We build end-of-line packing equipment and sell it through dealers to small and mid-size packers.
They ask for a palletizing workstation with a collaborative arm that serves two pallets, so that one can be changed while the other fills.

1. We plan 120 stations a year, at a factory cost of at most 18,000 euros each.
2. The arm carries 20 kg, gripper included, at a reach of 1,700 mm.
3. Closed cartons arrive on a conveyor that ends behind the station. They measure 400 x 300 to 600 x 400 mm, are 200 to 400 mm high and weigh up to 16 kg. They are set lengthwise or crosswise, six a minute.
4. One pallet stands on each side, up to 1,200 x 1,200 mm and 150 mm high. Stacks reach 1,500 mm above the floor, pallet included.
5. A pallet truck pushes each pallet home from the front, with up to 1 kN.
6. The pallets may stand no more than 1,000 mm apart.
7. The station weighs at most 450 kg and stands on an uneven floor without anchors.
8. Screen and push buttons lie between 900 and 1,300 mm above the floor.
9. Supply is 230 V single-phase from a 16 A socket, 3 kW at most, and air at 6 bar through a 10 mm tube.
10. If power or air fails, neither the arm nor the carton may drop. The line's stop buttons and a safety scanner plug in with M12 connectors and stop the arm too.
11. The hall is indoors, with cardboard dust. The arm is protected to IP54.
12. A dealer's technician must be able to lift the arm off as one unit, and take out its controller without touching the arm.

# The design

**How high the shoulder must stand**

The farthest carton decides the arm's height. With pallets 440 mm from the centre line, a 400 x 300 carton in the outer rear corner has its middle 1,490 mm sideways and 440 mm behind the arm's axis, so 1,554 mm away. The links are 800 and 750 mm long. The wrist puts the head 146 mm further out, and the head moves in a plane 198 mm beside the base axis. That leaves √(1,554² − 198²) − 146 = 1,395 mm for the two links, which can then rise or fall by √(1,550² − 1,395²) = 676 mm.

The cups hang 379 mm below the wrist. With the shoulder axis at 1,360 mm they cover 305 to 1,657 mm in that corner. The brief asks for 350 (a 200 mm carton on the pallet) to 1,500 mm. A lifting column would serve higher stacks, but here it would add an axis for height that nobody asks for. The column is fixed.

**An arm between two pallets**

A pedestal beside a separate cabinet is the obvious layout. A 400 mm column foot, a 460 mm cabinet and two 60 mm guides make 980 mm, which leaves only 20 mm for clearance within 1,000. So the column stands inside the cabinet, and the pallets are 880 mm apart.

The sheet cabinet doesn't carry the arm. Its roof stops 2 mm short of the column's cap all round, and a foam strip closes the gap. The column is 180 x 180 x 8 tube, chosen for stiffness: under 640 Nm it tilts by 640,000 × 950 / (210,000 × 25.9 million) = 0.0001 rad, about 0.2 mm at full reach. Eight M16 screws hold it through the 6 mm deck into two 20 mm pads, since the deck is too thin to tap.

**Standing without anchors**

The station without its arm is estimated at 334 kg. About one row of cabinet feet, 305 mm from the centre, it resists 334 × 9.81 × 0.305 = 1,000 Nm. The shoulder's brake slips at 6 Nm × 161 = 966 Nm, so its torque alone stays 3% below that, on an estimated mass. With the arm raised, a sudden stop also pushes the shoulder sideways, 1,360 mm above the floor. The two pallet stops have feet as well and widen the stance for that.

Each stop is a 60 x 60 x 5 tube on two M12 bolts. A 1 kN push at the pallet's outer corner gives 1.34 kNm at the outer bolt, about 100 MPa in the drilled section. Sleeves welded through the tubes keep the bolts from crushing them.

Both stops are set 140 mm out from the middle. Without that, the round foot under a stop's end would meet the corner of a 1,200 mm pallet about 30 mm before the stop does. As it is, the foot starts 1,736 mm from the centre line, and the pallet ends at 1,640.

The side guides sit low on the frame, 105 to 135 mm above the floor. Flush with the deck they would touch only the top 10 mm of a 150 mm pallet, and low pallets would slip under. Each guide is milled out over its pallet sensor, which looks through a 19 mm hole.

**Six axes from three joints**

A bought arm would take most of the cost aim, so we build it from three joint sizes: two large, one medium, three small. Each has a frameless motor, a strain-wave gear, a crossed-roller bearing and a spring-applied brake around a hollow shaft. Link masses are estimates.

- J1 carries no weight. Reaching 90°/s in half a second takes about 150 kg·m² × 3.14 = 470 Nm, rotor included.
- J2 carries 20 × 9.81 × 1.70 = 333 Nm of payload and about 304 Nm of arm, 637 Nm in all.
- J3 carries about 270 Nm.
- J4 carries 20 × 9.81 × 0.146 = 29 Nm plus the wrist. J5 and J6 mainly turn the load.

The joints give 586, 281 and 64 Nm lasting and 841, 459 and 107 Nm at peak. J2 is therefore at 109% of its lasting torque when stretched out level. At the farthest pallet place it carries about 576 Nm, 98%, and J3 reaches 96%. On estimated masses neither is sure: the links must be weighed and a cycle's mean torque worked out before release. The next gear size doesn't fit a 196 mm housing, so the arm may pass through the level pose but not dwell there.

The gear is clamped by friction. In the large joint twelve M6 screws give 12 × 10,000 N × 0.15 × 0.079 m = 1,420 Nm, 1.7 times the peak. Dowels only clock the rings. One housing bore centres motor, gear and bearing.

**Gripping the smallest carton**

The head must stay within 400 x 300 mm, or it strikes the neighbours. Two manifolds with 21 cups each make it 252 x 318 mm, measured over the end screws. At −25 kPa the 42 cups of 38 mm hold 42 × 1,134 mm² × 0.025 = 1,190 N. A 16 kg carton accelerated upward at 5 m/s² needs 237 N.

The suction valve is normally open, so grip stays on without power. A non-return valve holds the vacuum while the carton is set down after an air failure.

**Processes for 120 a year**

Housings and links are sand cast in A356-T6. Die-casting tools would not pay at this volume, and milling hollow elbows from solid wastes most of the block. Casting asks for cored openings and stock on the machined seats.

Shafts, motor cases and gear plates are turned. Base and cabinet are sawn tube and laser-cut, folded sheet. The cabinet's six double-curved corners are small investment castings, welded in. The joint caps are moulded in ABS: three tools are a real expense here, but one shape gives dome, screw tubes and feet.

**Hoses and cables that must turn**

Between the inner front corners of the two pallets J1 turns from −48° to 195° by way of the rear, 243° in all. The vacuum hose starts at a rotary elbow behind the roof and runs in a free 1.2 m loop to the upper arm, which allows 260°. The cores run through the hollow joints, with rubber grips at both ends of each shaft to keep the twist off the terminals.

The 48 V passes two contactors. An emergency stop first ramps the arm down. After 1 s it drops the contactors and the stop lines, and the brakes close whatever the firmware does. The line's buttons and the scanner act in the same way.

**Assembly and service**

The base comes first, then column, electrical plate, cabinet lowered over the column, controller and air set. The arm is built and tested on its own 25 mm plate, then hoisted on. Four screws, one plug and the hose release it again. The controller slides out through a 280 x 420 mm hatch on the left.

**Check against the brief**

1. Cost: not costed. The home-built arm with shared joints, sand castings and laser-cut sheet serve it, but a priced parts list must show the 18,000 euros before release.
2. Payload and reach: reach met, 1,708 mm from the base axis (1,696 mm from the shoulder axis). 20 kg is missed as a lasting load at full level stretch (J2 at 109%); it is within peak torque.
3. Cartons: size met. Lengthwise or crosswise: met, since the head turns 225° and 180° is enough. Weight isn't shown: the head takes about 4 kg of the 20, which leaves nothing to spare, so it must be weighed and, if heavier, lightened. Six a minute is to be tested, with the arm held to 2.5 kW; a 100° swing takes about 1.6 s each way out of 10 s.
4. Stack: met, 1,657 mm in the worst corner. That corner must be filled first in the top layer, since only 157 mm of lift remains. The lowest layer has 45 mm to spare on a 150 mm pallet, and 15 mm on a 120 mm one.
5. Push of 1 kN: the stop bears it, at about 100 MPa against a yield of 235; whether the station slides, or turns under 1.64 kNm about its middle, is to be worked out from the grip of its feet and tested. Pallets 1,200 mm wide reach the stop on both sides, 96 mm clear of its foot. A 150 mm pallet meets the side guides over their full 30 mm and a 120 mm one over 15 mm; under 105 mm it would slip beneath them, and beneath the stops as well, which begin at 104 mm. The pallet sensors look out at 122 mm, so a pallet under about 130 mm may go unseen.
6. Pallet spacing: met, 880 mm.
7. Mass: about 400 kg estimated, to be weighed. Levelling: met by six screw feet with at least 19 mm of travel each way. Stability: met at rest, where 637 Nm stand against about 1,000; a sudden stop with the arm raised is to be worked out with weighed masses and the stops' feet, then tested.
8. Controls: met, with centres from 1,011 to 1,135 mm.
9. Supply: not yet shown. The controller limits the arm to 2.5 kW, since 3 kW for the arm would draw 3,480 W. At 90% efficiency and with 150 W for the 24 V supply, the station draws 2,500 / 0.9 + 150 = 2,930 W. The other 70 W must cover the controller's electronics, its 18 W touchscreen and any lower efficiency. The draw at the socket is to be tested; above 3 kW, the arm's limit must come down. The air inlet is met, a 10 mm push-in.
10. Power and air failure: brakes hold 966, 387 and 101 Nm, above the static loads. Carton holding and the stop times are to be tested. The M12 sockets are met.
11. IP54: to be tested. Lip seals, slide rings, bands and cap gaskets are there for it. The cabinet's fan filters out cardboard dust, but the air outlet has no filter in the model yet and needs one.
12. Service: met, but the left pallet must be away when the controller slides out, since it stands only 210 mm from the cabinet.

One more weak spot is the castings: the thick gear ring may hide small shrinkage voids, so the first ones are X-rayed.

**What to do next**

Two questions go to the buyer. The model that follows doesn't have the changes that the answers may ask for, and both hold up its release.

1. Must 20 kg be held at full level stretch for long? If so, J2 needs the next gear size and a wider housing.
2. How low is the lowest pallet in use? Under 130 mm the pallet sensors need another place, since lower down they would look between the blocks of ordinary pallets. Under 120 mm the guides and the stops must reach further down as well.

design.py (build123d, millimetres) builds the pieces and their assembly, and ends with product, the parts list, where each made piece names the folder of its shop programs. Its other words: bodies: what moves as one, the first standing still; joins: how the copies of a body hold; joints: a tree, each at 0 in the pose drawn; stops: copies that meet at the end of a range; couples: gears, screws, belts and cables; cables: drawn only; order: each copy with the way it comes from, and how far; show: about six seconds of the product at work; beside: lies by the product; yearly: how many are made in a year; spec: the ratings, loads, sizes and flows of such a product; drives: what moves each axis; tools: tool points with their payload. Part 1 of 5:

FILE: design.py
"""Dual-pallet palletizing station: a 20 kg, 1,700 mm collaborative arm on a control cabinet, with a 42-cup vacuum head."""

import math
from dataclasses import dataclass
from functools import cache

from build123d import *


# ---------------------------------------------------------------- base
DECK_Z, DECK_T, BASE_W = 170, 6, 760
BASE_L = 1470
TUBE, TUBE_WALL, TUBE_R = 60, 5, 6
TUBE_Z = DECK_Z - DECK_T - TUBE / 2
FRAME_Z = TUBE_Z - TUBE / 2
FOOT_X, FOOT_Y, FOOT_D, FOOT_PAD_T, FOOT_H = 305, 105, 125, 10, 140
FOOT_PLATE, FOOT_PLATE_T = (130, 170), 15
GUIDE_W, GUIDE_H, GUIDE_Z, GUIDE_SLOT = 60, 30, 120, 8  # T-slot profile 30 x 60, slot 8, set low enough for low pallets
GUIDE_HOLES = [120, 530, 940, 1350]
GUIDE_CORE, GUIDE_CAP_T = 6.8, 3  # the profile's core holes take the pegs of its end caps
GUIDE_SEAT = 40  # metal under a guide screw's head
GUIDE_POCKET, GUIDE_WINDOW = (22, 180), 19  # depth and length milled out over the pallet sensor and its cable, and the hole through which it looks
STOP_START, STOP_END, STOP_FOOT = 20, 1705, 1660
STOP_SETS = [(-1, 140), (1, 140)]  # each arm's side, and how far out it is set, so that its foot clears the widest pallet
STOP_Y = BASE_L + TUBE / 2
STOP_BOLTS = [50, 160]
SLEEVE_D, SLEEVE_WALL, SLEEVE_HOLE = 17.2, 2, 17.5  # welded through the tubes, so that the bolts can't crush them
STOP_PAD = (80, 44)
MAST_X, MAST_D, MAST_WALL, MAST_TOP = -660, 18, 3, 1455
POST_D, POST_WALL, POST_TOP, MAST_SOCKET = 33.7, 2.6, 950, 24  # the mast's lower part
MAST_FOOT, MAST_FOOT_T, MAST_SCREWS = (84, 56), 8, (64, 32)  # the mast's foot stands clear of the shoulder's sweep
MAST_WAY = 16  # the beacon's cable runs inside stop arm and mast
SENSOR_Y, SENSOR_Z, SENSOR_PITCH = 735, 122, 25
DECK_WAY, DECK_WAY_D = (0, 200), 30  # sensor cables

# ---------------------------------------------------------------- column
ARM_Y, ARM_Z = 830, 1185
ARM_PLATE, ARM_PLATE_T, COLUMN_CAP_T = 250, 25, 20
ARM_PLATE_SCREWS = 210
COLUMN, COLUMN_WALL, COLUMN_R = 180, 8, 16
COLUMN_FOOT, COLUMN_FOOT_T = 400, 20
COLUMN_BOLTS = [(x, y) for x in (-165, 165) for y in (-165, -55, 55, 165)]
COLUMN_PAD_W, GUSSET, GUSSET_T = 60, (95, 220), 10
COLUMN_BORE = 60  # vents the weldment
LEDGE, LEDGE_T, ROOF_GAP, ROOF_SEAL = (290, 226), 8, 2, (18, 12)  # a frame under the column's cap carries the foam strip that seals the roof
CLAMP_Z, CLAMP_RISE, CLAMP_REACH = 1010, 10, 19  # the arm cable's clamp on the column's left
CHOPPER, CHOPPER_Z, CHOPPER_SCREWS = (130, 170, 70), 760, (110, 200)  # on the column's front
COLUMN_Z = DECK_Z + COLUMN_FOOT_T
COLUMN_H = ARM_Z - ARM_PLATE_T - COLUMN_CAP_T - COLUMN_Z

# ---------------------------------------------------------------- cabinet
CAB_W, CAB_L, CAB_TOP, BREAK_Y, SLOPE = 460, 1150, 1150, 520, 20
BROW_Z = CAB_TOP - BREAK_Y * math.tan(math.radians(SLOPE))
SKIN_T, PANEL_T, SKIN_W = 2, 1.5, 380
EDGE_R, BROW_R, REAR_R, ROOT_GAP = 25, 55, 30, 0.3
BORDER, BORDER_LOW, PANEL_LAP = 72, 40, 20
SEAM_Y = 1080  # console skin to rear frame
DOOR_W, DOOR_Z, DOOR_H, DOOR_DEPTH, DOOR_GAP = 376, 200, 695, 22, 2
PIVOT, DOOR_SWING = (-177, 11), 99
CAM_Y = DOOR_DEPTH + SKIN_T + 0.8  # the latch's cam clears the welded keeper
ISOLATOR_Z, ISOLATOR_SCREWS = 743, 48
LATCH_X, LATCH_Z, LATCH_SCREWS, CAM_Z = 131, 546, 100, 576
VENT_Z, VENT_PITCH, VENT_RINGS, VENT_HOLE = 330, 11.5, 5, 7
FAN, FAN_STUDS = 140, 124.5  # 140 mm fan
SCREEN_AT, SCREEN, SCREEN_GLASS = 326, (366, 256), (320, 210)
SCREEN_CUT, SCREEN_SCREWS = (330, 226), (350, 140)
BUTTON_ROW, BUTTON_X, GREEN_ROW, GREEN_X = 148, [-132, -44, 44, 132], 510, 128
BUTTON_HOLE = 22.3  # IEC 60947-5-1
LAMP_X, LAMP_Y = 152, 565
ARM_GLAND, ARM_THREAD = (-80, 1050), 25  # the arm's cable has an M25 gland and an M25 socket
ARM_CABLE_D = 15
SOCKET_D, SOCKET_NOSE, ARM_PLUG_L = 31, (23, 18), 62
MAINS_GLAND = (150, 250)  # y, z in the left panel
CAB_SCREWS, SILL_SCREW_Y, REAR_SCREW_Y = [-130, 0, 130], 80, 1110
REAR_WINDOW, REAR_Z, REAR_PANEL = (310, 800), 650, (370, 850)
REAR_SCREWS = [(x, z) for x in (-172, 172) for z in (-390, -130, 130, 390)]
REAR_PORTS = [(60, -300), (0, -340), (140, -300)]  # cables to valve, beacon and pressure switch
FIELD_PORTS, FIELD_THREAD = [(-40, -372), (-85, -372), (-130, -372)], 16  # sockets for the conveyor, the line's emergency stop and the guard
HATCH_AT, HATCH_WAY, HATCH_LAP = (460, 442), (280, 420), 18  # service opening in the left panel
PANEL_Y, PANEL_W, PANEL_H = 270, 324, 720  # electrical plate
PANEL_SCREWS, PANEL_SCREW_Y, RAIL_Z, RAIL_L, RAIL_SCREWS = [-120, 120], 240, [520, 760], 310, 280
PANEL_WAY, PANEL_WAY_SIZE = (0, 380), (220, 60)
STAY_Z, STAY_W, STAY_T, STAY_Y, STAY_END, STAY_LAP = 840, 30, 3, (294, 772), 14, 42  # its two stays: screws in plate and column, and the flat before and behind each
CONTROLLER, CONTROLLER_Y, CONTROLLER_SCREWS = (280, 250, 380), 460, (306, 200)  # it passes the service opening
AIR_PLATE, AIR_Z, AIR_SCREWS = (300, 360, 6), 600, (270, 330)  # outside, on the rear panel
AIR_UNITS, AIR_UNIT_SCREWS, AIR_PORT = (200, 160), 84, 28  # grid of the four units, their screw pitch, height of their ports
SWIVEL_X, SWIVEL_OUT, SWIVEL_Z, SWIVEL_TURN = -150, 40, 1175, 125  # the vacuum hose's rotary elbow, and the way it points
SWIVEL_RISE, SWIVEL_TAIL = 42, 42  # height of its outlet, and the ends of its hose tails
BRACKET_W, BRACKET_T, BRACKET_SCREWS, BRACKET_SCREW_Z = 64, 3, 40, 1098
GLAND_HOLE, EARTH_STUD, TOOTH_T = 20.5, 5, 0.7
MAINS_D, PLUG_AT, PLUG_D = 10, (-50, -1450), 37

# ---------------------------------------------------------------- arm
UPPER_ARM, FOREARM, FOREARM_OFFSET = 800, 750, 100
HEADING, SHOULDER_LEAN, ELBOW_BEND = 23.5, 8.7, 121.5
FOOT_OD, FOOT_RISE, FOOT_RIM, FOOT_BOLTS, FOOT_SEAT = 245, 54, 22, 215, 16
FOOT_SOCKET_Z, FOOT_SOCKET_R, FOOT_SOCKET_SEAT = 21, 102.5, 36  # the seat clears the plug's locking ring
LINK_WALL = 5
SIGNAL_D = 3  # the signal lead through the arm
FIT, SLIP, PRESS, BOND = 0.04, 0.1, 0.03, 0.06  # off the diameter of a pilot, off a spigot, on a pressed seat, off a bonded seat
TRUE = 0.02  # off the pilots that centre the gear and the encoder rings; they are gauged, and the housing is warmed to 60 C to take motor and gear
TUBE_GRIP = 0.05  # on the output tube, aluminium in aluminium
RACE_GRIP = 0.01  # ball bearing seats k5 and K7
LIP_GAP, SLIDE_T, CAP_WALL, BOARD_T = 1.2, 1, 3, 1.6
GASKET_T, CAP_GAP, END_GAP = 2, 1.35, 1.55  # foam under the caps, rubber under the manifolds' ends
SPRING_T, SPRING_GAP, SPRING_PRESS = 0.5, 1, 0.4  # the disc spring on the rear bearing
GEAR_SCREWS, OUTPUT_SCREWS = 12, 16
DOWEL_TRAVEL, DOWEL_ROOM = 1, 0.3  # pilots centre the gear and its dowels only clock it: their radial room in the output flange's slots, and their room in the other rings
COLLAR_DOWEL, DOWEL_ANGLE, DOWEL_Z, DOWEL_SEAT = (4, 10), 90, 2, 6  # one dowel in each spigot, in a slot of the collar
POST_ANGLE, BRIDGE_ANGLE, WINDING_LEAD, BRAKE_LEAD, ENCODER_LEAD, SHAFT_SOCKET = 60, 240, 81, 106, 156, 115
ENCODER_T, ENCODER_GAP, ENCODER_SCREW = 4, 1, (2, 5)
DISC_Z, DISC_T, DISC_AIR, DISC_FLOAT = 3, 3, 0.1, 0.8  # the brake's disc: over the motor case, thick, air to each friction face, room on the shaft each way
FLATS_PLAY = 0.3  # off the shaft's two flats, on which that disc slides
FACE_GROOVE = (1.4, 0.75)  # width and depth of the groove for an O-ring in a face, in cords
GRIP_T, GRIP_SQUEEZE = 3, 0.5  # the rubber grips on the leads at both ends of a hollow shaft
SKIRT_LAP, LID_SEAT, LEAD_NOTCH, PAD_SQUEEZE = 6, 3, 12, 0.5  # the support ring, and the thermal pad on it
LINK_PINS, LINK_PITCH, LINK_SOCKET_H, BOARD_FLAT = (2, 9), 2.54, 8.5, 35  # the large control board's flat clears the motor's plug
BOARD_HOLES = {3: 3.2, 4: 4.3}
CAP_DRAFT = 0.7
CAP_FILLET = CAP_WALL / 2  # inside, between the screws' tubes and the wall
CAP_FEET = {3: (7.7, 8.5), 4: (10.2, 11)}  # round each screw a foot, and the spot face that it stands on


@dataclass(frozen=True)
class Joint:
    """One size of joint. Its axis is z, with 0 in the middle of the band over the output flange and the cap at +z; the side branch points to +x."""

    size: int
    ratio: int
    rated: int
    peak: int
    speed: int
    # housing, cap and band
    d: float
    top: float
    side_z: float
    seam_z: float
    seam_tilt: float
    cap_r: float
    band_w: float
    band_t: float
    wall: float
    spigot: float
    collar_screw: tuple
    collar_count: int
    collar_shift: float
    cap_screw: tuple
    cap_inset: float
    # strain-wave gear and crossed-roller bearing
    gear_d: float
    gear_circle: float
    gear_screw: tuple
    output_circle: float
    output_screw: tuple
    spline_d: float
    pitch_d: float
    spline_w: float
    race_w: float
    brim_t: float
    plate_t: float
    ring_t: float
    cord: float
    face_cord: float
    dowels: tuple
    # motor, bearings and shafts
    case_d: float
    stator: tuple
    bearing: tuple
    seal: tuple
    nose: tuple
    shaft_bore: float
    tube: tuple
    tube_bearing: tuple
    bulkhead_t: float
    # brake, encoders and boards
    brake: tuple
    brake_watts: int
    brake_circle: float
    small_screw: int
    post_circle: float
    posts: tuple
    lid_t: float
    skirt_t: float
    board_d: float
    board_hole: float
    bridge_r: float
    pad: tuple
    terminal: tuple
    motor_pins: tuple
    # leads
    motor_lead: float
    lead_r: float
    lead_d: float
    lead_pitch: float
    trunk_d: float
    trunk_r: float

    half = property(lambda j: j.band_w / 2)
    collar_d = property(lambda j: j.d - 2 * j.band_t)
    lip_z = property(lambda j: j.half + LIP_GAP)
    inner_z = property(lambda j: j.half + j.spline_w)
    outer_z = property(lambda j: j.inner_z + 2)
    brim_z = property(lambda j: j.outer_z + j.race_w)
    adapter_z = property(lambda j: j.brim_z + j.brim_t)
    case_z = property(lambda j: j.adapter_z + j.plate_t)
    ring_z = property(lambda j: j.case_z + j.plate_t)
    front_z = property(lambda j: j.case_z + 2 - j.bearing[2])
    stator_z = property(lambda j: j.case_z + 6)
    bulkhead_z = property(lambda j: j.stator_z + j.stator[2] + 2)
    brake_z = property(lambda j: j.bulkhead_z + j.bulkhead_t)
    disc_z = property(lambda j: j.brake_z + DISC_Z)
    flats_z = property(lambda j: j.disc_z - DISC_FLOAT)
    encoder_z = property(lambda j: j.brake_z + j.brake[1] + ENCODER_GAP)
    track_z = property(lambda j: j.encoder_z + ENCODER_T + ENCODER_GAP)
    head_z = property(lambda j: j.brake_z + j.posts[0])
    support_z = property(lambda j: j.head_z + 2)
    post_z = property(lambda j: j.support_z + LID_SEAT)
    lid_z = property(lambda j: j.support_z + j.lid_t)
    steady_z = property(lambda j: j.support_z + 0.5)
    power_z = property(lambda j: j.post_z + j.posts[1])
    control_z = property(lambda j: j.power_z + BOARD_T + j.posts[2])
    magnet_z = property(lambda j: j.stator_z + 7)
    magnet_w = property(lambda j: j.stator[2] - 14)
    hub_z = property(lambda j: j.inner_z + 3)
    land_d = property(lambda j: j.case_d - 8)
    race_d = property(lambda j: j.spline_d + 2)
    middle_d = property(lambda j: j.bearing[0] + 3.5)


LARGE = Joint(
    size=40, ratio=160, rated=586, peak=841, speed=90,
    d=196, top=242, side_z=121, seam_z=174, seam_tilt=25, cap_r=26, band_w=16, band_t=2,
    wall=6, spigot=180, collar_screw=(5, 16), collar_count=16, collar_shift=1, cap_screw=(4, 12), cap_inset=8,
    gear_d=170, gear_circle=158, gear_screw=(6, 55), output_circle=122, output_screw=(6, 40),
    spline_d=135, pitch_d=102, spline_w=18, race_w=28, brim_t=5, plate_t=6, ring_t=14, cord=2, face_cord=1.5, dowels=(26, 35),
    case_d=144, stator=(132, 78, 52), bearing=(45, 58, 7), seal=(55, 5), nose=(40, 47, 4), shaft_bore=37, tube=(35, 30), tube_bearing=(44, 5), bulkhead_t=13,
    brake=(100, 19, 20), brake_watts=18, brake_circle=89, small_screw=4, post_circle=110, posts=(30, 8, 20), lid_t=7, skirt_t=3, board_d=126, board_hole=40, bridge_r=46, pad=(42, 22), terminal=(40, 10), motor_pins=(2, 5.7, 1.8),
    motor_lead=240, lead_r=54, lead_d=3, lead_pitch=9, trunk_d=6, trunk_r=85)
MEDIUM = Joint(
    size=32, ratio=120, rated=281, peak=459, speed=120,
    d=170, top=212, side_z=104, seam_z=151, seam_tilt=25, cap_r=22, band_w=16, band_t=2,
    wall=5, spigot=154, collar_screw=(5, 16), collar_count=12, collar_shift=1, cap_screw=(4, 12), cap_inset=8,
    gear_d=142, gear_circle=132, gear_screw=(5, 45), output_circle=100, output_screw=(5, 35),
    spline_d=110, pitch_d=82, spline_w=14, race_w=23, brim_t=4, plate_t=5, ring_t=12, cord=2, face_cord=1.5, dowels=(22, 30),
    case_d=121, stator=(112, 64, 40), bearing=(35, 47, 7), seal=(45, 5), nose=(30, 37, 4), shaft_bore=27, tube=(25, 22), tube_bearing=(32, 4), bulkhead_t=13,
    brake=(94, 19, 20), brake_watts=15, brake_circle=83, small_screw=4, post_circle=110, posts=(30, 8, 20), lid_t=7, skirt_t=3, board_d=126, board_hole=40, bridge_r=46, pad=(42, 22), terminal=(40, 10), motor_pins=(2, 5.7, 1.8),
    motor_lead=240, lead_r=50.5, lead_d=3, lead_pitch=9, trunk_d=6, trunk_r=74)
SMALL = Joint(
    size=20, ratio=100, rated=64, peak=107, speed=180,
    d=110, top=147, side_z=76, seam_z=116, seam_tilt=18, cap_r=12, band_w=12, band_t=1.5,
    wall=4.5, spigot=98, collar_screw=(4, 12), collar_count=8, collar_shift=0.3, cap_screw=(3, 8), cap_inset=6.5,
    gear_d=90, gear_circle=84, gear_screw=(3, 30), output_circle=62, output_screw=(3, 25),
    spline_d=70, pitch_d=51, spline_w=10, race_w=14, brim_t=3, plate_t=3.5, ring_t=9, cord=1.5, face_cord=1, dowels=(14, 20),
    case_d=77, stator=(70, 41, 28), bearing=(25, 37, 7), seal=(32, 4), nose=(22, 28, 4), shaft_bore=19, tube=(17, 15), tube_bearing=(23, 4), bulkhead_t=11,
    brake=(58, 14, 16), brake_watts=7, brake_circle=50, small_screw=3, post_circle=68, posts=(25, 6, 12), lid_t=6, skirt_t=2, board_d=84, board_hole=22, bridge_r=28, pad=(26, 16), terminal=(23, 6.5), motor_pins=(1, 3.96, 1.7),
    motor_lead=272, lead_r=31, lead_d=2, lead_pitch=5, trunk_d=3, trunk_r=46)
BASE_REACH, SHOULDER_REACH, ELBOW_REACH, WRIST_REACH = 135, 114, 111, 70  # a housing's axis to the band on its branch
UPPER_L = UPPER_ARM - SHOULDER_REACH - ELBOW_REACH
FORE_L = FOREARM - WRIST_REACH
UPPER_ROWS = [(40, 148), (150, 151), (270, 152), (400, 149), (535, 143)]  # along the tube, diameter
ELBOW_ROWS = [  # the forearm's bend: x and z of its outer and inner lines, and its width
    ((-85, -14), (85, -14), 170), ((-82, -46), (86.5, -23), 169), ((-66, -88), (91, -31), 164), ((-32, -126), (100, -37), 152),
    ((18, -150), (114, -41), 134), ((78, -157), (134, -42.5), 120), ((140, -157.5), (164, -43), 114), ((205, -157), (205, -43), 114)]
FORE_END_D = 108
HOSE_D, HOSE_BORE, HOSE_RISE, PAD_D = 20, 16, 19, 22
HOSE_END, HOSE_END_TURN = (752, 100, -50), 33  # where the hose ends beside the forearm, and its angle to it
FEED_D, FEED_BORE, FEED_SEAT = 12, 9, 17  # the polyurethane tubes that carry the whole suction, across the wrist and at the ejector
REDUCER_NOSE = (19, 20)  # across, and from the hose's end to its mouth
UPPER_PADS, FORE_PADS = [100, 490], [215, 610]  # hose holders along each link
UPPER_TURN, FORE_TURN = -45, 40  # and round it

# ---------------------------------------------------------------- tool flange and vacuum head
FLANGE_Z, FLANGE_CIRCLE, FLANGE_RECESS = -34, 80, 50  # ISO 9409-1-80-6-M8
STEM_D, STEM_BORE, STEM_TOP_D, STEM_TOP_T, STEM_HUB_D, STEM_HUB_H = 30, 18, 106, 12, 44, 18
STEM_FOOT_D, STEM_FOOT_T, STEM_FOOT_H, STEM_FOOT_CIRCLE = 64, 12, 25, 52
STEM_END_D, STEM_SOCKET, HUB_SCREW_Z = 29, 20, 7  # the stem's turned ends are bonded in the hubs, and each is held by three screws
PLATE_Z, PLATE, PLATE_T = -206, (190, 250), 5
STEM_Z = PLATE_Z + STEM_FOOT_H - STEM_SOCKET
STEM_L = FLANGE_Z - STEM_TOP_T - STEM_HUB_H + STEM_SOCKET - STEM_Z
STEM_PORTS = [(55, 117), (30, 85), (120, 105), (135, 73), (250, 39), (100, 41)]  # bearing and height: four outlets, the inlet on the side that they leave free, the vacuum switch
MANIFOLD, MANIFOLD_X, END_CAP_T = (118, 300, 46), 67, 5
MANIFOLD_Z = PLATE_Z - PLATE_T - MANIFOLD[2] / 2
MANIFOLD_SCREWS, MANIFOLD_PORTS, END_SCREWS = [-110, -40, 110], [138, 70], (108, 36)
CUPS, CUP_PITCH, CUP_D, CUP_H = (3, 7), (40, 43), 38, 46
G18, G18_PITCH, G18_CORE = 9.728, 0.907, 8.8  # G1/8, ISO 228
G14, G14_PITCH, G14_CORE = 13.157, 1.337, 11.8  # G1/4, ISO 228
INLET_HEX, INLET_H, INLET_STUD = (19, 8), 26, 7  # the fitting in the stem's inlet: its hexagon, its height, and its thread's depth

# ---------------------------------------------------------------- metric screws: pitch, clearance hole, socket head, key
PITCH = {3: 0.5, 4: 0.7, 5: 0.8, 6: 1, 8: 1.25, 10: 1.5, 12: 1.75, 16: 2}
CLEAR = {3: 3.4, 4: 4.5, 5: 5.5, 6: 6.6, 8: 9, 10: 11, 12: 13.5, 16: 17.5}
HEAD = {3: 5.5, 4: 7, 5: 8.5, 6: 10, 8: 13, 10: 16, 12: 18, 16: 24}
KEY = {3: 2.5, 4: 3, 5: 4, 6: 5, 8: 6, 10: 8, 12: 10, 16: 14}
SINK = 0.4  # a countersunk head lies this far under a collar's round face
UP, DOWN = (Align.CENTER, Align.CENTER, Align.MIN), (Align.CENTER, Align.CENTER, Align.MAX)


# ================================================================ shared features
def contour(*corners):
    """Half section for a revolve about z, from corners (diameter, z); a third number chamfers that corner, or rounds it if negative."""
    with BuildSketch(Plane.XZ) as sketch:
        points = [(d / 2, z) for d, z, *_ in corners]
        turn = sum(a[0] * b[1] - a[1] * b[0] for a, b in zip(points, points[1:] + points[:1]))
        Polygon(*(points if turn > 0 else points[::-1]), align=None)
        for d, z, *edge in corners:
            if edge:
                corner = sketch.vertices().sort_by_distance((d / 2, z, 0))[0]
                chamfer(corner, edge[0]) if edge[0] > 0 else fillet(corner, -edge[0])
    return sketch.sketch


def strip(plane, thickness, *corners):
    """Section of bent sheet: one face runs through corners (u, v, radius of that face), the metal lies to its left."""
    points = [Vector(*c[:2]) for c in corners]
    ways = [(b - a).normalized() for a, b in zip(points, points[1:])]
    lefts = [Vector(-w.Y, w.X) for w in ways]
    pairs = list(zip([lefts[0], *lefts], [*lefts, lefts[-1]]))
    others = [p + (a + b) * (thickness / (1 + a.dot(b))) for p, (a, b) in zip(points, pairs)]
    with BuildSketch(plane) as sketch:
        Polygon(*[(p.X, p.Y) for p in points + others[::-1]], align=None)
        for corner, p, q, (a, b) in list(zip(corners, points, others, pairs))[1:-1]:
            fillet(sketch.vertices().sort_by_distance(p)[0], corner[2])
            fillet(sketch.vertices().sort_by_distance(q)[0], corner[2] - math.copysign(thickness, a.cross(b).Z))
    return sketch.sketch


def on_circle(d, count, z=0, start=0):
    return [Rot(0, 0, start + 360 * k / count) * Pos(d / 2, 0, z) for k in range(count)]


def radial(d, count, z=0, start=0):
    """Places on a round face, with their z pointing outward."""
    return [place * Rot(0, 90, 0) for place in on_circle(d, count, z, start)]


def grid(across, along, z=0):
    return [Pos(x * across / 2, y * along / 2, z) for x in (-1, 1) for y in (-1, 1)]


def flipped(places):
    return [place * Rot(180, 0, 0) for place in places]


def holes(places, d, depth, above=0):
    """Holes down each place's z; on a round face they start a little above it."""
    with Locations(*[place * Pos(0, 0, above) for place in places]):
        Cylinder(d / 2, depth + above, align=DOWN, mode=Mode.SUBTRACT)


def tapped(places, size, depth):
    """Blind threads, drilled three pitches deeper."""
    holes(places, size, depth, 1)
    holes(places, size - PITCH[size], depth + 3 * PITCH[size])


def collar_places(j, at=Location()):
    """The row of screws stands toward the collar's root, which leaves more metal to its free edge."""
    return [at * place for place in radial(j.collar_d, j.collar_count, -j.collar_shift, 180 / j.collar_count)]


def spigot_places(j, at=Location()):
    return [at * place for place in radial(j.spigot - SLIP, j.collar_count, -j.collar_shift, 180 / j.collar_count)]


def dowel_place(j, at=Location()):
    return at * radial(j.spigot - SLIP, 1, DOWEL_Z, DOWEL_ANGLE)[0]


def dowel_slot(j, at=Location()):
    """The floor of the slot in which a collar takes the spigot's dowel; x points outward."""
    return at * Rot(0, 0, DOWEL_ANGLE) * Pos((j.spigot + j.collar_d) / 4, 0, DOWEL_Z - COLLAR_DOWEL[0] / 2 - 0.5)


def drill_collar(j, at, depth):
    """Screws and dowel slot: a link fits in one position only, which gives each joint its zero."""
    countersinks(collar_places(j, at), j.collar_screw[0], depth)
    with Locations(dowel_slot(j, at)):
        Box(j.collar_d - j.spigot, COLLAR_DOWEL[0] + FIT, j.band_w, align=UP, mode=Mode.SUBTRACT)


def drill_spigot(j, at=Location()):
    tapped(spigot_places(j, at), j.collar_screw[0], spigot_thread(j))
    holes([dowel_place(j, at)], COLLAR_DOWEL[0], DOWEL_SEAT, 1)


def spigot_thread(j):
    size, length = j.collar_screw
    return length - (j.collar_d - j.spigot) / 2 + 2.5 * PITCH[size]


def countersinks(places, size, depth):
    mouth = 2.24 * size + 2 * SINK
    holes(places, CLEAR[size], depth)
    with Locations(*[place * Pos(0, 0, 0.2) for place in places]):
        Cone(1, mouth / 2 + 0.2, mouth / 2 - 0.8, align=DOWN, mode=Mode.SUBTRACT)


def collar_cut(j):
    """What is turned off the end of a link to make the collar for a spigot: the band's seat, the end face and the bore with its shoulder."""
    return contour((j.d + 30, -j.half), (j.d + 30, j.half + 60), (0, j.half + 60), (0, -j.half), (j.spigot, -j.half), (j.spigot, j.half - 0.6), (j.spigot + 1.2, j.half),
                   (j.collar_d, j.half), (j.collar_d, -j.half))


def branch(j, reach):
    """The middle of the band on a housing's branch, z pointing away from the housing."""
    return Pos(reach, 0, j.side_z) * Rot(0, 90, 0)


def seam(j):
    """The slanted face between housing and cap."""
    return Pos(0, 0, j.seam_z) * Rot(0, -j.seam_tilt, 0)


def cap_places(j):
    """Where the cap's screws pass the seam; they stand along the joint's axis, and x points outward."""
    return [Pos(0, 0, j.seam_z + place.position.X * math.tan(math.radians(j.seam_tilt))) * place for place in on_circle(j.d - 2 * j.cap_inset, 4, 0, 45)]


def cap_seat(j):
    """Height of a cap screw's head over the seam."""
    return j.cap_screw[0] - 1


def cap_spot(j):
    """Depth of the spot face under the seam."""
    return round(CAP_FEET[j.cap_screw[0]][1] / 2 * math.tan(math.radians(j.seam_tilt)) + 0.2, 1)


def cap_threads(j):
    """The spot faces in the housing's rim."""
    return [place * Pos(0, 0, -cap_spot(j)) for place in cap_places(j)]


def cap_thread(j):
    return j.cap_screw[1] - cap_seat(j) - cap_spot(j) + 1.5


# ================================================================ arm: castings and caps
# The foundry delivers the castings in temper T6
@cache
def housing_body(j, reach):
    """Barrel and branch with the blend between them, longer than the housing at all three ends."""
    with BuildPart() as body:
        with Locations((0, 0, -30)):
            Cylinder(j.d / 2, j.top + 60, align=UP, rotation=(0, 0, 180))
        with BuildSketch(Plane.XZ):
            low = j.side_z - j.d / 2
            Polygon((0, j.side_z), (0, low + j.d / 50), (reach + j.half, low), (reach + 50, low), (reach + 50, j.side_z), align=None)
        revolve(axis=Axis((0, 0, j.side_z), (1, 0, 0)))
        fillet(body.edges().filter_by(GeomType.BSPLINE), j.d / 25)
    return body.part


@cache
def housing_room(j, stock=0):
    """The cored hollow, open at all three ends. The gear's seat and the ring that it is screwed to stand into it."""
    bore, seat, ring, ring_top = j.d - 2 * j.wall, j.gear_d - 2 * stock, j.case_d + 1 - 2 * stock, j.ring_z + j.ring_t
    with BuildPart() as room:
        with Locations(branch(j, 0)):
            Cylinder(j.spigot / 2 - 3, j.d + 20, align=UP)
        revolve(contour((0, -10), (j.d - 1, -10), (j.d - 1, ring_top + 4, -3), (0, ring_top + 4)), Axis.Z, mode=Mode.SUBTRACT)
        revolve(contour((0, -40), (bore, -40), (bore, j.brim_z - 14), (seat, j.brim_z - 14 + 10 * (bore - seat) / (bore - j.gear_d)), (seat, j.ring_z - stock), (ring, j.ring_z - stock), (ring, ring_top),
                        (bore, ring_top, -3), (bore, j.top + 50), (0, j.top + 50)), Axis.Z)
        with Locations(*[place * Pos(0, 0, -j.cap_screw[1] - 4) for place in cap_places(j)]):
            Cylinder(j.cap_inset - 1.5, j.top, align=UP, mode=Mode.SUBTRACT)
    return room.part


@cache
def make_housing(j, reach):
    with BuildPart() as housing:
        add(housing_body(j, reach))
        add(housing_room(j), mode=Mode.SUBTRACT)
        split(bisect_by=Plane(seam(j)), keep=Keep.BOTTOM)
        split(bisect_by=Plane.XY.offset(j.lip_z), keep=Keep.TOP)
        revolve(branch(j, reach) * collar_cut(j), Axis((0, 0, j.side_z), (1, 0, 0)), mode=Mode.SUBTRACT)
        drill_collar(j, branch(j, reach), j.wall + 2)
        holes(flipped(on_circle(j.gear_circle, GEAR_SCREWS, j.ring_z, 180 / GEAR_SCREWS)), j.gear_screw[0], j.ring_t)
        holes(gear_dowel_places(j, j.ring_z), j.gear_screw[0], gear_dowel_seat(j))
        holes(flipped(cap_threads(j)), CAP_FEET[j.cap_screw[0]][1], 2 * cap_spot(j) + 1)
        tapped(cap_threads(j), j.cap_screw[0], cap_thread(j))
    return housing.part


def dome(j, wall):
    """Half section of the cap, a wall's thickness inside its skin."""
    d = lambda z: j.d - 2 * wall - 2 * (z - j.seam_z) * math.tan(math.radians(CAP_DRAFT))
    return contour((0, 0), (d(0), 0), (d(j.top - wall), j.top - wall, wall - j.cap_r), (0, j.top - wall))


@cache
def cap_room(j):
    """The hollow of the cap, less the four tubes for its screws."""
    with BuildPart() as room:
        revolve(dome(j, CAP_WALL), Axis.Z)
        for place in cap_places(j):
            with BuildSketch(Plane(place).offset(-6)):
                with Locations((5, 0)):
                    SlotCenterToCenter(10, HEAD[j.cap_screw[0]] + 4.6)
            extrude(amount=j.top - place.position.Z + 8, taper=-CAP_DRAFT, mode=Mode.SUBTRACT)
        fillet(room.edges().filter_by(GeomType.BSPLINE), CAP_FILLET)
    return room.part


@cache
def make_cap(j):
    """Its four feet are screwed hard down on the housing: they set the gasket's squeeze and close the screws' holes."""
    size, foot, tall = j.cap_screw[0], CAP_FEET[j.cap_screw[0]][0], 2 * cap_spot(j) + 2
    with BuildPart() as cap:
        revolve(dome(j, 0), Axis.Z)
        add(cap_room(j), mode=Mode.SUBTRACT)
        split(bisect_by=Plane(seam(j)).offset(CAP_GAP), keep=Keep.TOP)
        with Locations(*cap_threads(j)):
            Cone(foot / 2, foot / 2 + tall * math.tan(math.radians(CAP_DRAFT)), tall, align=UP)
        holes([place * Pos(0, 0, cap_seat(j)) for place in cap_places(j)], CLEAR[size], cap_seat(j) + cap_spot(j))
        with Locations(*[place * Pos(0, 0, cap_seat(j)) for place in cap_places(j)]):
            Cone(HEAD[size] / 2 + 0.3, HEAD[size] / 2 + 0.3 + j.top * math.tan(math.radians(CAP_DRAFT)), j.top, align=UP, mode=Mode.SUBTRACT)
    return cap.part


@cache
def make_cap_gasket(j):
    stretch, notch = 1 / math.cos(math.radians(j.seam_tilt)), CAP_FEET[j.cap_screw[0]][0] / 2 + 0.1
    with BuildPart() as gasket:
        with BuildSketch():
            Ellipse((j.d / 2 - 0.3) * stretch, j.d / 2 - 0.3)
            Ellipse((j.d / 2 - j.wall) * stretch, j.d / 2 - j.wall, mode=Mode.SUBTRACT)
            with Locations(*[(place.position.X * stretch, place.position.Y) for place in cap_places(j)]):
                Ellipse(notch * stretch + 0.5, notch, mode=Mode.SUBTRACT)
        extrude(amount=GASKET_T)
    return gasket.part


@cache
def make_ring(outer, inner, width):
    """Slide rings, washers and other plain rings, standing on z = 0."""
    with BuildPart() as ring:
        Cylinder(outer / 2, width, align=UP)
        Hole(inner / 2)
    return ring.part


def make_slide_ring(j):
    return make_ring(j.d - 1, j.spigot + 0.4, SLIDE_T)


def band_bore(j):
    return round(j.collar_d - 0.8 * j.band_t, 1)


@cache
def make_band(j):
    """Covers a collar's screws, captive between the two links."""
    with BuildPart() as band:  # the outside is drawn stretched and the bore free
        revolve(contour((band_bore(j), -j.half), (j.d + 0.6, -j.half, -0.8), (j.d + 0.6, j.half, -0.8), (band_bore(j), j.half)), Axis.Z)
    return band.part


FOOT_HOLES = on_circle(FOOT_BOLTS, 6, FOOT_SEAT - FOOT_RISE, -60)
FOOT_DOWELS = on_circle(FOOT_BOLTS, 2, -FOOT_RISE, -30)
FOOT_SOCKET = Rot(0, 0, 90) * Pos(FOOT_SOCKET_R, 0, FOOT_SOCKET_Z - FOOT_RISE) * Rot(0, 90, 0)


def foot_outline(stock=0):
    j = LARGE
    return contour((j.spigot - 8, -FOOT_RISE - stock), (FOOT_OD, -FOOT_RISE - stock), (FOOT_OD, FOOT_RIM - FOOT_RISE, -6), (j.d + 4, -j.half - 4), (j.d + 4, j.half + stock), (j.spigot - 8, j.half + stock))


@cache
def make_arm_foot():
    j = LARGE
    with BuildPart() as foot:
        revolve(foot_outline(), Axis.Z)
        revolve(collar_cut(j), Axis.Z, mode=Mode.SUBTRACT)
        drill_collar(j, Location(), j.wall + 2)
        holes(FOOT_HOLES, CLEAR[12], FOOT_SEAT)
        holes(flipped(FOOT_HOLES), HEAD[12] + 2, FOOT_RISE)
        holes(flipped(FOOT_DOWELS), 8.1, 12)
        holes(flipped([FOOT_SOCKET]), FOOT_SOCKET_SEAT, 25)
        holes([FOOT_SOCKET], ARM_THREAD, 30)
    return foot.part


UPPER_COLLARS = [(LARGE, Rot(0, 0, -UPPER_TURN)), (MEDIUM, Rot(0, 0, -UPPER_TURN) * Pos(0, 0, UPPER_L) * Rot(180, 0, 0))]  # as they lie on its two spigots


def upper_pads():
    """Seats of the hose holders, on the side away from the forearm."""
    return [Pos(-79, 0, z) * Rot(0, -90, 0) for z in UPPER_PADS]


@cache
def upper_arm_body(stock=0):
    """From the shoulder's band at z = 0 to the elbow's band, with a spigot at each end."""
    a, b = LARGE, MEDIUM
    low, high = a.spigot - SLIP + 2 * stock, b.spigot - SLIP + 2 * stock
    with BuildPart() as arm:
        with BuildSketch(Plane.XZ):
            with BuildLine():
                tube = Spline(*[(d / 2, z) for z, d in UPPER_ROWS])
                Polyline(tube @ 1, (UPPER_ROWS[-1][1] / 2 + 2, UPPER_L - 22), (b.d / 2 + 3, UPPER_L - 19), (b.d / 2 + 3, UPPER_L - b.half - 0.2 + stock), (high / 2, UPPER_L - b.half - 0.2 + stock),
                         (high / 2, UPPER_L + b.half + stock), (0, UPPER_L + b.half + stock), (0, -a.half - stock), (low / 2, -a.half - stock), (low / 2, a.half + 0.2 - stock),
                         (a.d / 2, a.half + 0.2 - stock), (a.d / 2, a.half + 6), (UPPER_ROWS[0][1] / 2 + 2, a.half + 10), tube @ 0)
            make_face()
        revolve(axis=Axis.Z)
        with Locations(*upper_pads()):
            Cone(PAD_D / 2 + 2, PAD_D / 2, 8, align=DOWN)
    return arm.part


@cache
def upper_arm_room():
    with BuildPart() as room:
        with BuildSketch(Plane.XZ):
            with BuildLine():
                tube = Spline(*[(d / 2 - LINK_WALL, z) for z, d in UPPER_ROWS])
                Polyline(tube @ 1, (58, UPPER_L - 12), (58, UPPER_L + 70), (0, UPPER_L + 70), (0, -70), (69, -70), tube @ 0)
            make_face()
        revolve(axis=Axis.Z)
        with Locations(*upper_pads()):
            Cone(PAD_D / 2 - 3, PAD_D / 2, 14, align=DOWN, mode=Mode.SUBTRACT)
    return room.part


@cache
def make_upper_arm():
    with BuildPart() as arm:
        add(upper_arm_body())
        add(upper_arm_room(), mode=Mode.SUBTRACT)
        ends = arm.edges().filter_by(GeomType.CIRCLE).group_by(Axis.Z)
        chamfer([end.sort_by(SortBy.RADIUS)[-1] for end in (ends[0], ends[-1])], 0.8)
        for j, at in UPPER_COLLARS:
            drill_spigot(j, at)
        holes(upper_pads(), 5, 15)
    return arm.part


FORE_END = Pos(FORE_L, 0, -FOREARM_OFFSET) * Rot(0, 90, 0)
WRIST_COLLAR = FORE_END * Rot(0, 180, 0)


def fore_pads():
    """Seats of the hose holders, under the forearm."""
    return [Pos(x, 0, -FOREARM_OFFSET) * Rot(FORE_TURN - 90, 0, 0) * Pos(0, 0, 58.5) for x in FORE_PADS]


def forearm_loft(wall):
    """The bend and the tapered tube as one loft through ellipses, a wall's thickness inside the skin."""
    (x0, low), (_, high), wide = ELBOW_ROWS[-1]
    rows, steps = list(ELBOW_ROWS), 7
    for k in range(1, steps + 1):
        x, d = x0 + (FORE_L - 14 - x0) * k / steps, wide + (FORE_END_D - wide) * k / steps
        rows.append(((x, -FOREARM_OFFSET - d / 2), (x, -FOREARM_OFFSET + d / 2), d))
    wires = []
    for outer, inner, width in rows:
        a, b = Vector(outer[0], 0, outer[1]), Vector(inner[0], 0, inner[1])
        plane = Plane((a + b) / 2, x_dir=b - a, z_dir=(b - a).cross(Vector(0, -1, 0)))
        wires.append(Wire([Edge.make_ellipse((b - a).length / 2 - wall, width / 2 - wall, plane)]))
    return Solid.make_loft(wires)


@cache
def forearm_body(stock=0):
    """From the elbow's band at z = 0 round the bend, along x to the spigot for the wrist."""
    a, b = MEDIUM, SMALL
    spigot = b.spigot - SLIP + 2 * stock
    with BuildPart() as arm:
        add(forearm_loft(0))
        revolve(contour((0, -15), (a.d + 0.6, -15), (a.d + 0.6, a.half + stock), (0, a.half + stock)), Axis.Z)
        revolve(FORE_END * contour((0, -16), (b.d, -16), (b.d, stock - b.half - 0.2), (spigot, stock - b.half - 0.2), (spigot, b.half + stock, 0.8), (0, b.half + stock)), Axis(FORE_END.position, (1, 0, 0)))
        with Locations(*fore_pads()):
            Cone(PAD_D / 2 + 10, PAD_D / 2, 10, align=DOWN)
    return arm.part


@cache
def forearm_room():
    with BuildPart() as room:
        add(forearm_loft(LINK_WALL))
        with Locations((0, 0, -20)):
            Cylinder(MEDIUM.spigot / 2 - 4, 100, align=UP)
        with Locations(FORE_END * Pos(0, 0, -20)):
            Cylinder(35, 90, align=UP)
        with Locations(*fore_pads()):
            Cone(PAD_D / 2 - 5, PAD_D / 2 + 7, 12, align=DOWN, mode=Mode.SUBTRACT)
    return room.part


@cache
def make_forearm():
    with BuildPart() as arm:
        add(forearm_body())
        add(forearm_room(), mode=Mode.SUBTRACT)
        revolve(collar_cut(MEDIUM), Axis.Z, mode=Mode.SUBTRACT)
        drill_collar(MEDIUM, Location(), MEDIUM.wall + 3)
        drill_spigot(SMALL, WRIST_COLLAR)
        holes(fore_pads(), 5, 13)
    return arm.part


# ================================================================ arm: the inside of a joint
def gear_places(j, z):
    return flipped(on_circle(j.gear_circle, GEAR_SCREWS, z, 180 / GEAR_SCREWS))


def output_places(j, z):
    return flipped(on_circle(j.output_circle, OUTPUT_SCREWS, z))


def gear_dowel_places(j, z):
    return flipped(on_circle(j.gear_circle, 2, z, 90))


def gear_dowel_seat(j):
    return j.brim_z + 0.3 + j.dowels[0] - j.ring_z


def output_dowel_places(j, z):
    return on_circle(j.output_circle, 2, z, 180 / OUTPUT_SCREWS)


def output_dowel_z(j):
    return j.inner_z + 1.5 * j.output_screw[0] - j.dowels[1]


def output_slot(j):
    """Length, width and floor of the two radial slots in which the output flange takes the dowels."""
    return j.output_screw[0] + SLIP + DOWEL_TRAVEL, j.output_screw[0] + SLIP, output_dowel_z(j) - DOWEL_ROOM


def output_seat(j):
    return j.output_screw[0] + 0.5 - j.half


def post_places(j, z):
    return on_circle(j.post_circle, 3, z, POST_ANGLE)


def brake_places(j, z):
    return on_circle(j.brake_circle, 3, z, POST_ANGLE / 2)


def brake_seat(j):
    return j.brake_z + j.brake[2] - j.small_screw - 3


def bridge(j, u=0, v=0, z=0):
    """A place on the power board: u runs clockwise along the three half bridges, and v outward from the motor's socket."""
    return Rot(0, 0, BRIDGE_ANGLE) * Pos(j.bridge_r + v, -u, z)


def phase_holes(j, z):
    """Where the motor's three phases pass the bulkhead."""
    return [Rot(0, 0, j.motor_lead) * Pos(j.lead_r, k * j.lead_pitch, z) for k in (1, 0, -1)]


def winding_hole(j, z):
    """And the lead of the thermistor in its winding."""
    return Rot(0, 0, WINDING_LEAD) * Pos(j.lead_r, 0, z)


def phase_hole_d(j):
    return j.lead_pitch - 2


def notches(j):
    """Bearing and width of the notches by which the leads leave the support ring."""
    return [(j.motor_lead, 3 * j.lead_pitch + 2), *[(angle, LEAD_NOTCH) for angle in (WINDING_LEAD, BRAKE_LEAD, ENCODER_LEAD)]]


def terminal_place(j, side):
    """The screw terminal for plus (side 1) or minus (-1); the lugs of the incoming and the outgoing core lie on one another."""
    return Pos(j.terminal[0], side * j.terminal[1])


WRIST_OUTLET = Pos(19, 32)  # the large power board's fused terminal for the wrists


def shaft_socket(j):
    """Mouth of the signal socket toward the hollow shaft, on the power board; x points into the socket."""
    return Rot(0, 0, SHAFT_SOCKET) * Pos(j.board_hole / 2 + 6, 0)

def branch_socket(j):
    """And of the one toward the housing's branch."""
    return Pos(j.board_d / 2 - 5.5, 0) * Rot(0, 0, 180)


def rim_socket(j, angle):
    """And of those on top of the control board, for winding, brake and read head."""
    return Rot(0, 0, angle) * Pos(j.board_d / 2 - 5, 0) * Rot(0, 0, 180)


def link_place(j, z=0):
    """The header between the two boards."""
    return Pos(-j.board_hole / 2 - 7, 0, z)


def lay(j, k, z=0, turn=0):
    """Where the plus core (k = 1), the minus core (-1) or the signal lead (0) lies in a hollow shaft."""
    return tuple((Rot(0, 0, 180 - 120 * k + turn) * Pos(j.tube[1] / 5, 0, z)).position)


def shaft_lead(j, k):
    """Its diameter, and its terminal or socket on the power board. The elbow's shaft carries the wrists' thin cores."""
    if k == 0:
        return SIGNAL_D, shaft_socket(j)
    return (LARGE if j is LARGE else SMALL).trunk_d, WRIST_OUTLET if j is MEDIUM and k > 0 else terminal_place(j, k)


def cable_grip(j, seat, aims):
    """A rubber disc with a tight slot for each lead, open toward its aim. It is slipped over the leads and squeezed into its seat."""
    with BuildPart() as grip:
        with BuildSketch():
            Circle((seat + GRIP_SQUEEZE) / 2)
            for k, aim in aims.items():
                start = Vector(lay(j, k))
                SlotCenterPoint(start + (aim - start).normalized() * seat / 2, start, shaft_lead(j, k)[0] - GRIP_SQUEEZE, mode=Mode.SUBTRACT)
        extrude(amount=GRIP_T)
    return grip.part


@cache
def make_board_grip(j):
    """It holds the leads in the power board's hole, so that the joint's twist doesn't reach the terminals."""
    return cable_grip(j, j.board_hole, {k: shaft_lead(j, k)[1].position for k in (-1, 0, 1)})


@cache
def make_tube_grip(j):
    """It holds them in the output tube's mouth, so that the twist doesn't run on to the next joint."""
    return cable_grip(j, j.tube[1], {k: Vector(lay(j, k)) * 2 for k in (-1, 0, 1)})


@cache
def make_motor_case(j):
    outer, seat, stack_top = j.gear_d - TRUE, j.stator[0] + BOND, j.stator_z + j.stator[2] - 7
    race, floor = j.bearing[1] + PRESS, j.bulkhead_z + j.bearing[2] + SPRING_GAP
    with BuildPart() as case:
        revolve(contour((seat, j.case_z, 0.5), (outer, j.case_z, 0.3), (outer, j.ring_z, 0.5), (j.case_d, j.ring_z), (j.case_d, j.brake_z, 1), (j.bearing[0] + 2, j.brake_z), (j.bearing[0] + 2, floor), (race, floor),
                        (race, j.bulkhead_z, 0.5), (j.stator[0] - 2, j.bulkhead_z), (j.stator[0] - 2, stack_top), (seat, stack_top)), Axis.Z)
        holes(gear_places(j, j.case_z), CLEAR[j.gear_screw[0]], j.plate_t)
        holes(gear_dowel_places(j, j.case_z), j.gear_screw[0] + DOWEL_ROOM, j.plate_t)
        tapped(post_places(j, j.brake_z) + brake_places(j, j.brake_z), j.small_screw, j.small_screw + 4.5)
        holes(phase_holes(j, j.brake_z), phase_hole_d(j), j.bulkhead_t)
        holes([winding_hole(j, j.brake_z)], 3, j.bulkhead_t)
    return case.part


def seal_z(j):
    return j.front_z - 1 - j.seal[1]


@cache
def make_adapter_plate(j):
    """One bore of the housing pilots it, the motor case, the flexspline and the crossed-roller bearing, and so centres the wave generator."""
    outer, race, hub, land_z, nose = j.gear_d - TRUE, j.bearing[1] - RACE_GRIP, j.bearing[1] + 7, j.brim_z + 1, seal_z(j) - 1.5
    with BuildPart() as plate:
        revolve(contour((j.seal[0] - 3, nose), (hub, nose, 0.5), (hub, land_z), (j.land_d, land_z, 0.3), (j.land_d, j.adapter_z), (outer, j.adapter_z, 0.3), (outer, j.case_z, 0.5), (j.stator[0], j.case_z),
                        (j.stator[0], j.case_z + 2, 0.5), (race, j.case_z + 2, 0.5), (race, j.front_z), (j.seal[0], j.front_z, 0.4), (j.seal[0], seal_z(j)), (j.seal[0] - 3, seal_z(j))), Axis.Z)
        holes(gear_places(j, j.adapter_z), CLEAR[j.gear_screw[0]], j.plate_t)
        holes(gear_dowel_places(j, j.adapter_z), j.gear_screw[0] + DOWEL_ROOM, j.plate_t)
    return plate.part


@cache
def make_rotor_shaft(j):
    """Seats from the front: nose seal, wave generator, seal and bearing, magnet ring, bearing, brake disc on two flats, encoder ring."""
    bore, front, rear = j.bearing[0], j.half + 1, j.encoder_z + ENCODER_T
    cam, journal, middle, hub, ring = bore - 2 + PRESS, bore + RACE_GRIP, j.middle_d - BOND, bore - 1.5 - FIT, bore - 3 - TRUE
    with BuildPart() as shaft:
        revolve(contour((j.shaft_bore, front - j.nose[2]), (j.nose[0], front - j.nose[2], 0.4), (j.nose[0], front), (cam, front), (cam, j.hub_z), (journal, j.hub_z, 0.4), (journal, j.case_z + 2), (middle, j.case_z + 2), (middle, j.magnet_z - 3), (j.middle_d + 3, j.magnet_z - 3),
                        (j.middle_d + 3, j.magnet_z), (middle, j.magnet_z), (middle, j.bulkhead_z, 0.4), (journal, j.bulkhead_z), (journal, j.flats_z, 0.3), (hub, j.flats_z), (hub, j.encoder_z, 0.3),
                        (ring, j.encoder_z), (ring, rear, 0.3), (j.shaft_bore, rear)), Axis.Z)
        with Locations(*[(0, side * (shaft_flats(j) / 2 + 2), j.flats_z) for side in (-1, 1)]):
            Box(bore, 4, rear - j.flats_z, align=UP, mode=Mode.SUBTRACT)
    return shaft.part


def brake_flats(j):
    return j.bearing[0] - 3


def shaft_flats(j):
    return brake_flats(j) - FLATS_PLAY


@cache
def make_output_flange(j):
    """Its register alone centres it on the circular spline, and the dowels in their slots only clock it. The screws carry the torque by friction."""
    outer, bore = j.spigot - SLIP, j.tube[0] + 1.5
    length, width, floor = output_slot(j)
    with BuildPart() as flange:
        revolve(contour((bore, -j.half, 0.5), (outer, -j.half, 0.8), (outer, j.half + 2, 0.3), (j.spline_d + FIT, j.half + 2, 0.5), (j.spline_d + FIT, j.half),
                        (j.nose[1], j.half, 0.4), (j.nose[1], j.half - j.nose[2]), (bore, j.half - j.nose[2], 0.5)), Axis.Z)
        holes(output_places(j, -j.half), CLEAR[j.output_screw[0]], j.band_w)
        holes(output_places(j, -j.half), HEAD[j.output_screw[0]] + 1, output_seat(j) + j.half)
        with BuildSketch(*map(Plane, output_dowel_places(j, floor))):
            SlotOverall(length, width)
        extrude(amount=j.half - floor, mode=Mode.SUBTRACT)
        drill_spigot(j)
    return flange.part


@cache
def make_output_tube(j):
    """Turned all over. It is pressed into the output flange up to its head; its far end carries the encoder ring and runs in a ball bearing."""
    (seat, bore), low, land = j.tube, -j.half - 2, j.half - j.nose[2]
    head, pressed, body, journal = seat + 4, seat + 1.5 + TUBE_GRIP, seat + 1, seat + RACE_GRIP
    with BuildPart() as tube:
        revolve(contour((bore, low, 0.8), (head, low, 0.3), (head, -j.half), (pressed, -j.half), (pressed, land), (body, land + 1), (body, j.track_z), (journal, j.track_z), (journal, j.lid_z, 0.3), (bore, j.lid_z, 0.3)), Axis.Z)
    return tube.part


@cache
def make_support_ring(j):
    """A cup over brake and encoders, whose skirt is piloted on the motor case. It centres the read head and the output tube's bearing, and leads the bridge's heat to the case."""
    outer, pilot, room, rim = j.case_d + 2 * j.skirt_t, j.case_d + FIT, j.case_d - 1, j.brake_z - SKIRT_LAP
    race, shoulder = j.tube_bearing[0] - RACE_GRIP, j.steady_z + j.tube_bearing[1]
    with BuildPart() as ring:
        revolve(contour((pilot, rim, 0.5), (outer, rim), (outer, j.lid_z, 0.5), (race - 2, j.lid_z), (race - 2, shoulder), (race, shoulder), (race, j.support_z, 0.3), (room, j.support_z),
                        (room, j.brake_z + 0.5, 0.3), (pilot, j.brake_z + 0.5)), Axis.Z)
        holes(post_places(j, j.lid_z), CLEAR[j.small_screw], j.lid_t)
        holes(post_places(j, j.lid_z), 3 * j.small_screw, j.lid_t - LID_SEAT)
        for angle, width in notches(j):
            with Locations(Rot(0, 0, angle) * Pos(j.case_d / 2, 0, j.head_z)):
                Box(16, width, j.head_z - rim, align=DOWN, mode=Mode.SUBTRACT)
    return ring.part


@cache
def make_power_board(j):
    with BuildPart() as board:
        Cylinder(j.board_d / 2, BOARD_T, align=UP)
        Hole(j.board_hole / 2)
        rows, pitch, pin = j.motor_pins
        holes([bridge(j, (row - (rows - 1) / 2) * pitch, pole * pitch, BOARD_T) for row in range(rows) for pole in (-1, 0, 1)], pin, BOARD_T)
        if j is LARGE:  # the peg of the motor's socket
            holes([bridge(j, 5.6, 8.2, BOARD_T)], pin, BOARD_T)
        holes(post_places(j, BOARD_T), BOARD_HOLES[j.small_screw], BOARD_T)
    return board.part


@cache
def make_control_board(j):
    with BuildPart() as board:
        Cylinder(j.board_d / 2, BOARD_T, align=UP)
        if j is LARGE:
            split(bisect_by=Plane.YZ.rotated((0, 0, BRIDGE_ANGLE)).offset(BOARD_FLAT), keep=Keep.BOTTOM)
        holes(post_places(j, BOARD_T), BOARD_HOLES[j.small_screw], BOARD_T)
    return board.part


# ---------------------------------------------------------------- bought parts of a joint
def face_seals(j):
    """The O-rings that close the grease room inside the screw circles: bore, and lower side of the groove.
    They lie between output flange and circular spline, circular spline and inner ring, and outer ring and the flexspline's brim."""
    cord = j.face_cord
    return {"Flange": (j.pitch_d + 2 * cord, j.half), "Pilot": (j.pitch_d + 4, j.inner_z), "Brim": (j.race_d + 2 * cord + 1, j.brim_z - FACE_GROOVE[1] * cord)}


def face_groove(j, seal):
    (bore, z), (width, depth) = face_seals(j)[seal], (size * j.face_cord for size in FACE_GROOVE)
    revolve(contour((bore, z), (bore + 2 * width, z), (bore + 2 * width, z + depth), (bore, z + depth)), Axis.Z, mode=Mode.SUBTRACT)


@cache
def make_flexspline(j):
    recess, floor = j.land_d + 1.6 * j.cord, j.adapter_z - 1.3 * j.cord
    with BuildPart() as hat:
        revolve(contour((j.pitch_d - 2, j.half + 1), (j.pitch_d, j.half + 1), (j.pitch_d, j.brim_z), (j.gear_d - TRUE, j.brim_z), (j.gear_d - TRUE, j.adapter_z), (recess, j.adapter_z),
                        (recess, floor), (j.land_d + 0.2, floor), (j.land_d + 0.2, j.brim_z + 0.6), (j.pitch_d - 2, j.brim_z + 0.6)), Axis.Z)
        holes(gear_places(j, j.brim_z), CLEAR[j.gear_screw[0]], j.brim_t)
        holes(gear_dowel_places(j, j.brim_z), j.gear_screw[0] + DOWEL_ROOM, j.brim_t)
    return hat.part


@cache
def make_circular_spline(j):
    """Its lip is piloted in the inner ring of the crossed-roller bearing. The two output dowels are pressed through its H7 pin holes."""
    lip = j.pitch_d + 4 - TRUE
    with BuildPart() as spline:
        revolve(contour((j.pitch_d + 0.2, j.half), (j.spline_d, j.half, 0.4), (j.spline_d, j.inner_z), (lip, j.inner_z), (lip, j.inner_z + 2, 0.4), (j.pitch_d + 1, j.inner_z + 2), (j.pitch_d + 1, j.inner_z),
                        (j.pitch_d + 0.2, j.inner_z)), Axis.Z)
        face_groove(j, "Flange")
        holes(output_places(j, j.half), CLEAR[j.output_screw[0]], j.spline_w)
        holes(output_dowel_places(j, j.inner_z), j.output_screw[0], j.spline_w)
    return spline.part


@cache
def make_wave_generator(j):
    bore, rim = j.bearing[0] - 2, j.pitch_d - 2.1
    with BuildPart() as cam:
        revolve(contour((bore, j.half + 1), (rim, j.half + 1, 0.5), (rim, j.inner_z - 1, 0.5), (bore + 10, j.inner_z - 1), (bore + 10, j.hub_z), (bore, j.hub_z, 0.3)), Axis.Z)
    return cam.part


def raceway(j, play):
    """The V in which the crossed rollers run."""
    d, z, size = j.race_d + play, (j.outer_z + j.brim_z) / 2, j.race_w / 9
    return [(d, z - size), (d + 2 * size, z), (d, z + size)]


@cache
def make_roller_outer(j):
    bore = j.race_d + 0.08
    with BuildPart() as ring:
        revolve(contour((bore, j.brim_z), (j.gear_d - TRUE, j.brim_z, 0.5), (j.gear_d - TRUE, j.outer_z, 0.5), (bore, j.outer_z), *raceway(j, 0.08)), Axis.Z)
        face_groove(j, "Brim")
        holes(gear_places(j, j.outer_z), CLEAR[j.gear_screw[0]], j.race_w)
    return ring.part


@cache
def make_roller_inner(j):
    with BuildPart() as ring:
        revolve(contour((j.pitch_d + 4, j.brim_z - 1), (j.pitch_d + 4, j.inner_z), (j.race_d, j.inner_z), *raceway(j, 0), (j.race_d, j.brim_z - 1)), Axis.Z)
        face_groove(j, "Pilot")
        holes(output_places(j, j.inner_z), j.output_screw[0], j.race_w - 3)
        holes(flipped(output_dowel_places(j, j.inner_z)), j.output_screw[0] + DOWEL_ROOM, 2 * j.output_screw[0])
    return ring.part


@cache
def make_stator(j):
    (outer, bore, length), z = j.stator, j.stator_z
    with BuildPart() as stator:
        revolve(contour((bore + 4, z, -2), (outer - 4, z, -2), (outer - 4, z + 7), (outer, z + 7), (outer, z + length - 7, 0.3), (outer - 4, z + length - 7), (outer - 4, z + length, -1), (bore + 4, z + length, -2),
                        (bore + 4, z + length - 7), (bore, z + length - 7), (bore, z + 7), (bore + 4, z + 7)), Axis.Z)
    return stator.part


def make_magnet_ring(j):
    return make_eased_ring(j.stator[1] - 1, j.middle_d, j.magnet_w)


@cache
def make_eased_ring(outer, inner, width):
    """A ring with broken edges, which clear the root radius of a turned shoulder."""
    with BuildPart() as ring:
        revolve(contour((inner, 0, 0.3), (outer, 0, 0.3), (outer, width, 0.3), (inner, width, 0.3)), Axis.Z)
    return ring.part


def make_inner_ring(j):
    return make_eased_ring(j.bearing[0] + 3.8, j.bearing[0], j.bearing[2])


def make_outer_ring(j):
    return make_eased_ring(j.bearing[1], j.bearing[0] + 4.3, j.bearing[2])


def make_tube_inner_ring(j):
    return make_eased_ring((j.tube[0] + j.tube_bearing[0]) / 2 - 0.25, j.tube[0], j.tube_bearing[1])


def make_tube_outer_ring(j):
    return make_eased_ring(j.tube_bearing[0], (j.tube[0] + j.tube_bearing[0]) / 2 + 0.25, j.tube_bearing[1])


@cache
def make_disc_spring(j):
    """Drawn at its free height. Its rim presses on the rear bearing's outer ring, and its bore on the motor case."""
    outer, inner, free = j.bearing[1] - 1, j.bearing[0] + 4, SPRING_GAP + SPRING_PRESS
    with BuildPart() as spring:
        revolve(contour((outer, 0), (outer, SPRING_T), (inner, free), (inner, free - SPRING_T)), Axis.Z)
    return spring.part


@cache
def make_lip_seal(shaft, outer, width):
    """Its open side, at z = 0, faces the grease."""
    with BuildPart() as seal:
        revolve(contour((shaft, 0.6), (shaft + 2, 0), (shaft + 3, width - 1), (outer - 2, width - 1), (outer - 2, 0), (outer, 0, 0.3), (outer, width), (shaft + 1.6, width)), Axis.Z)
    return seal.part


@cache
def make_o_ring(bore, cord):
    with BuildPart() as ring:
        Torus((bore + cord) / 2, cord / 2)
    return ring.part


def brake_disc_d(j):
    return j.brake_circle - HEAD[j.small_screw] - 3
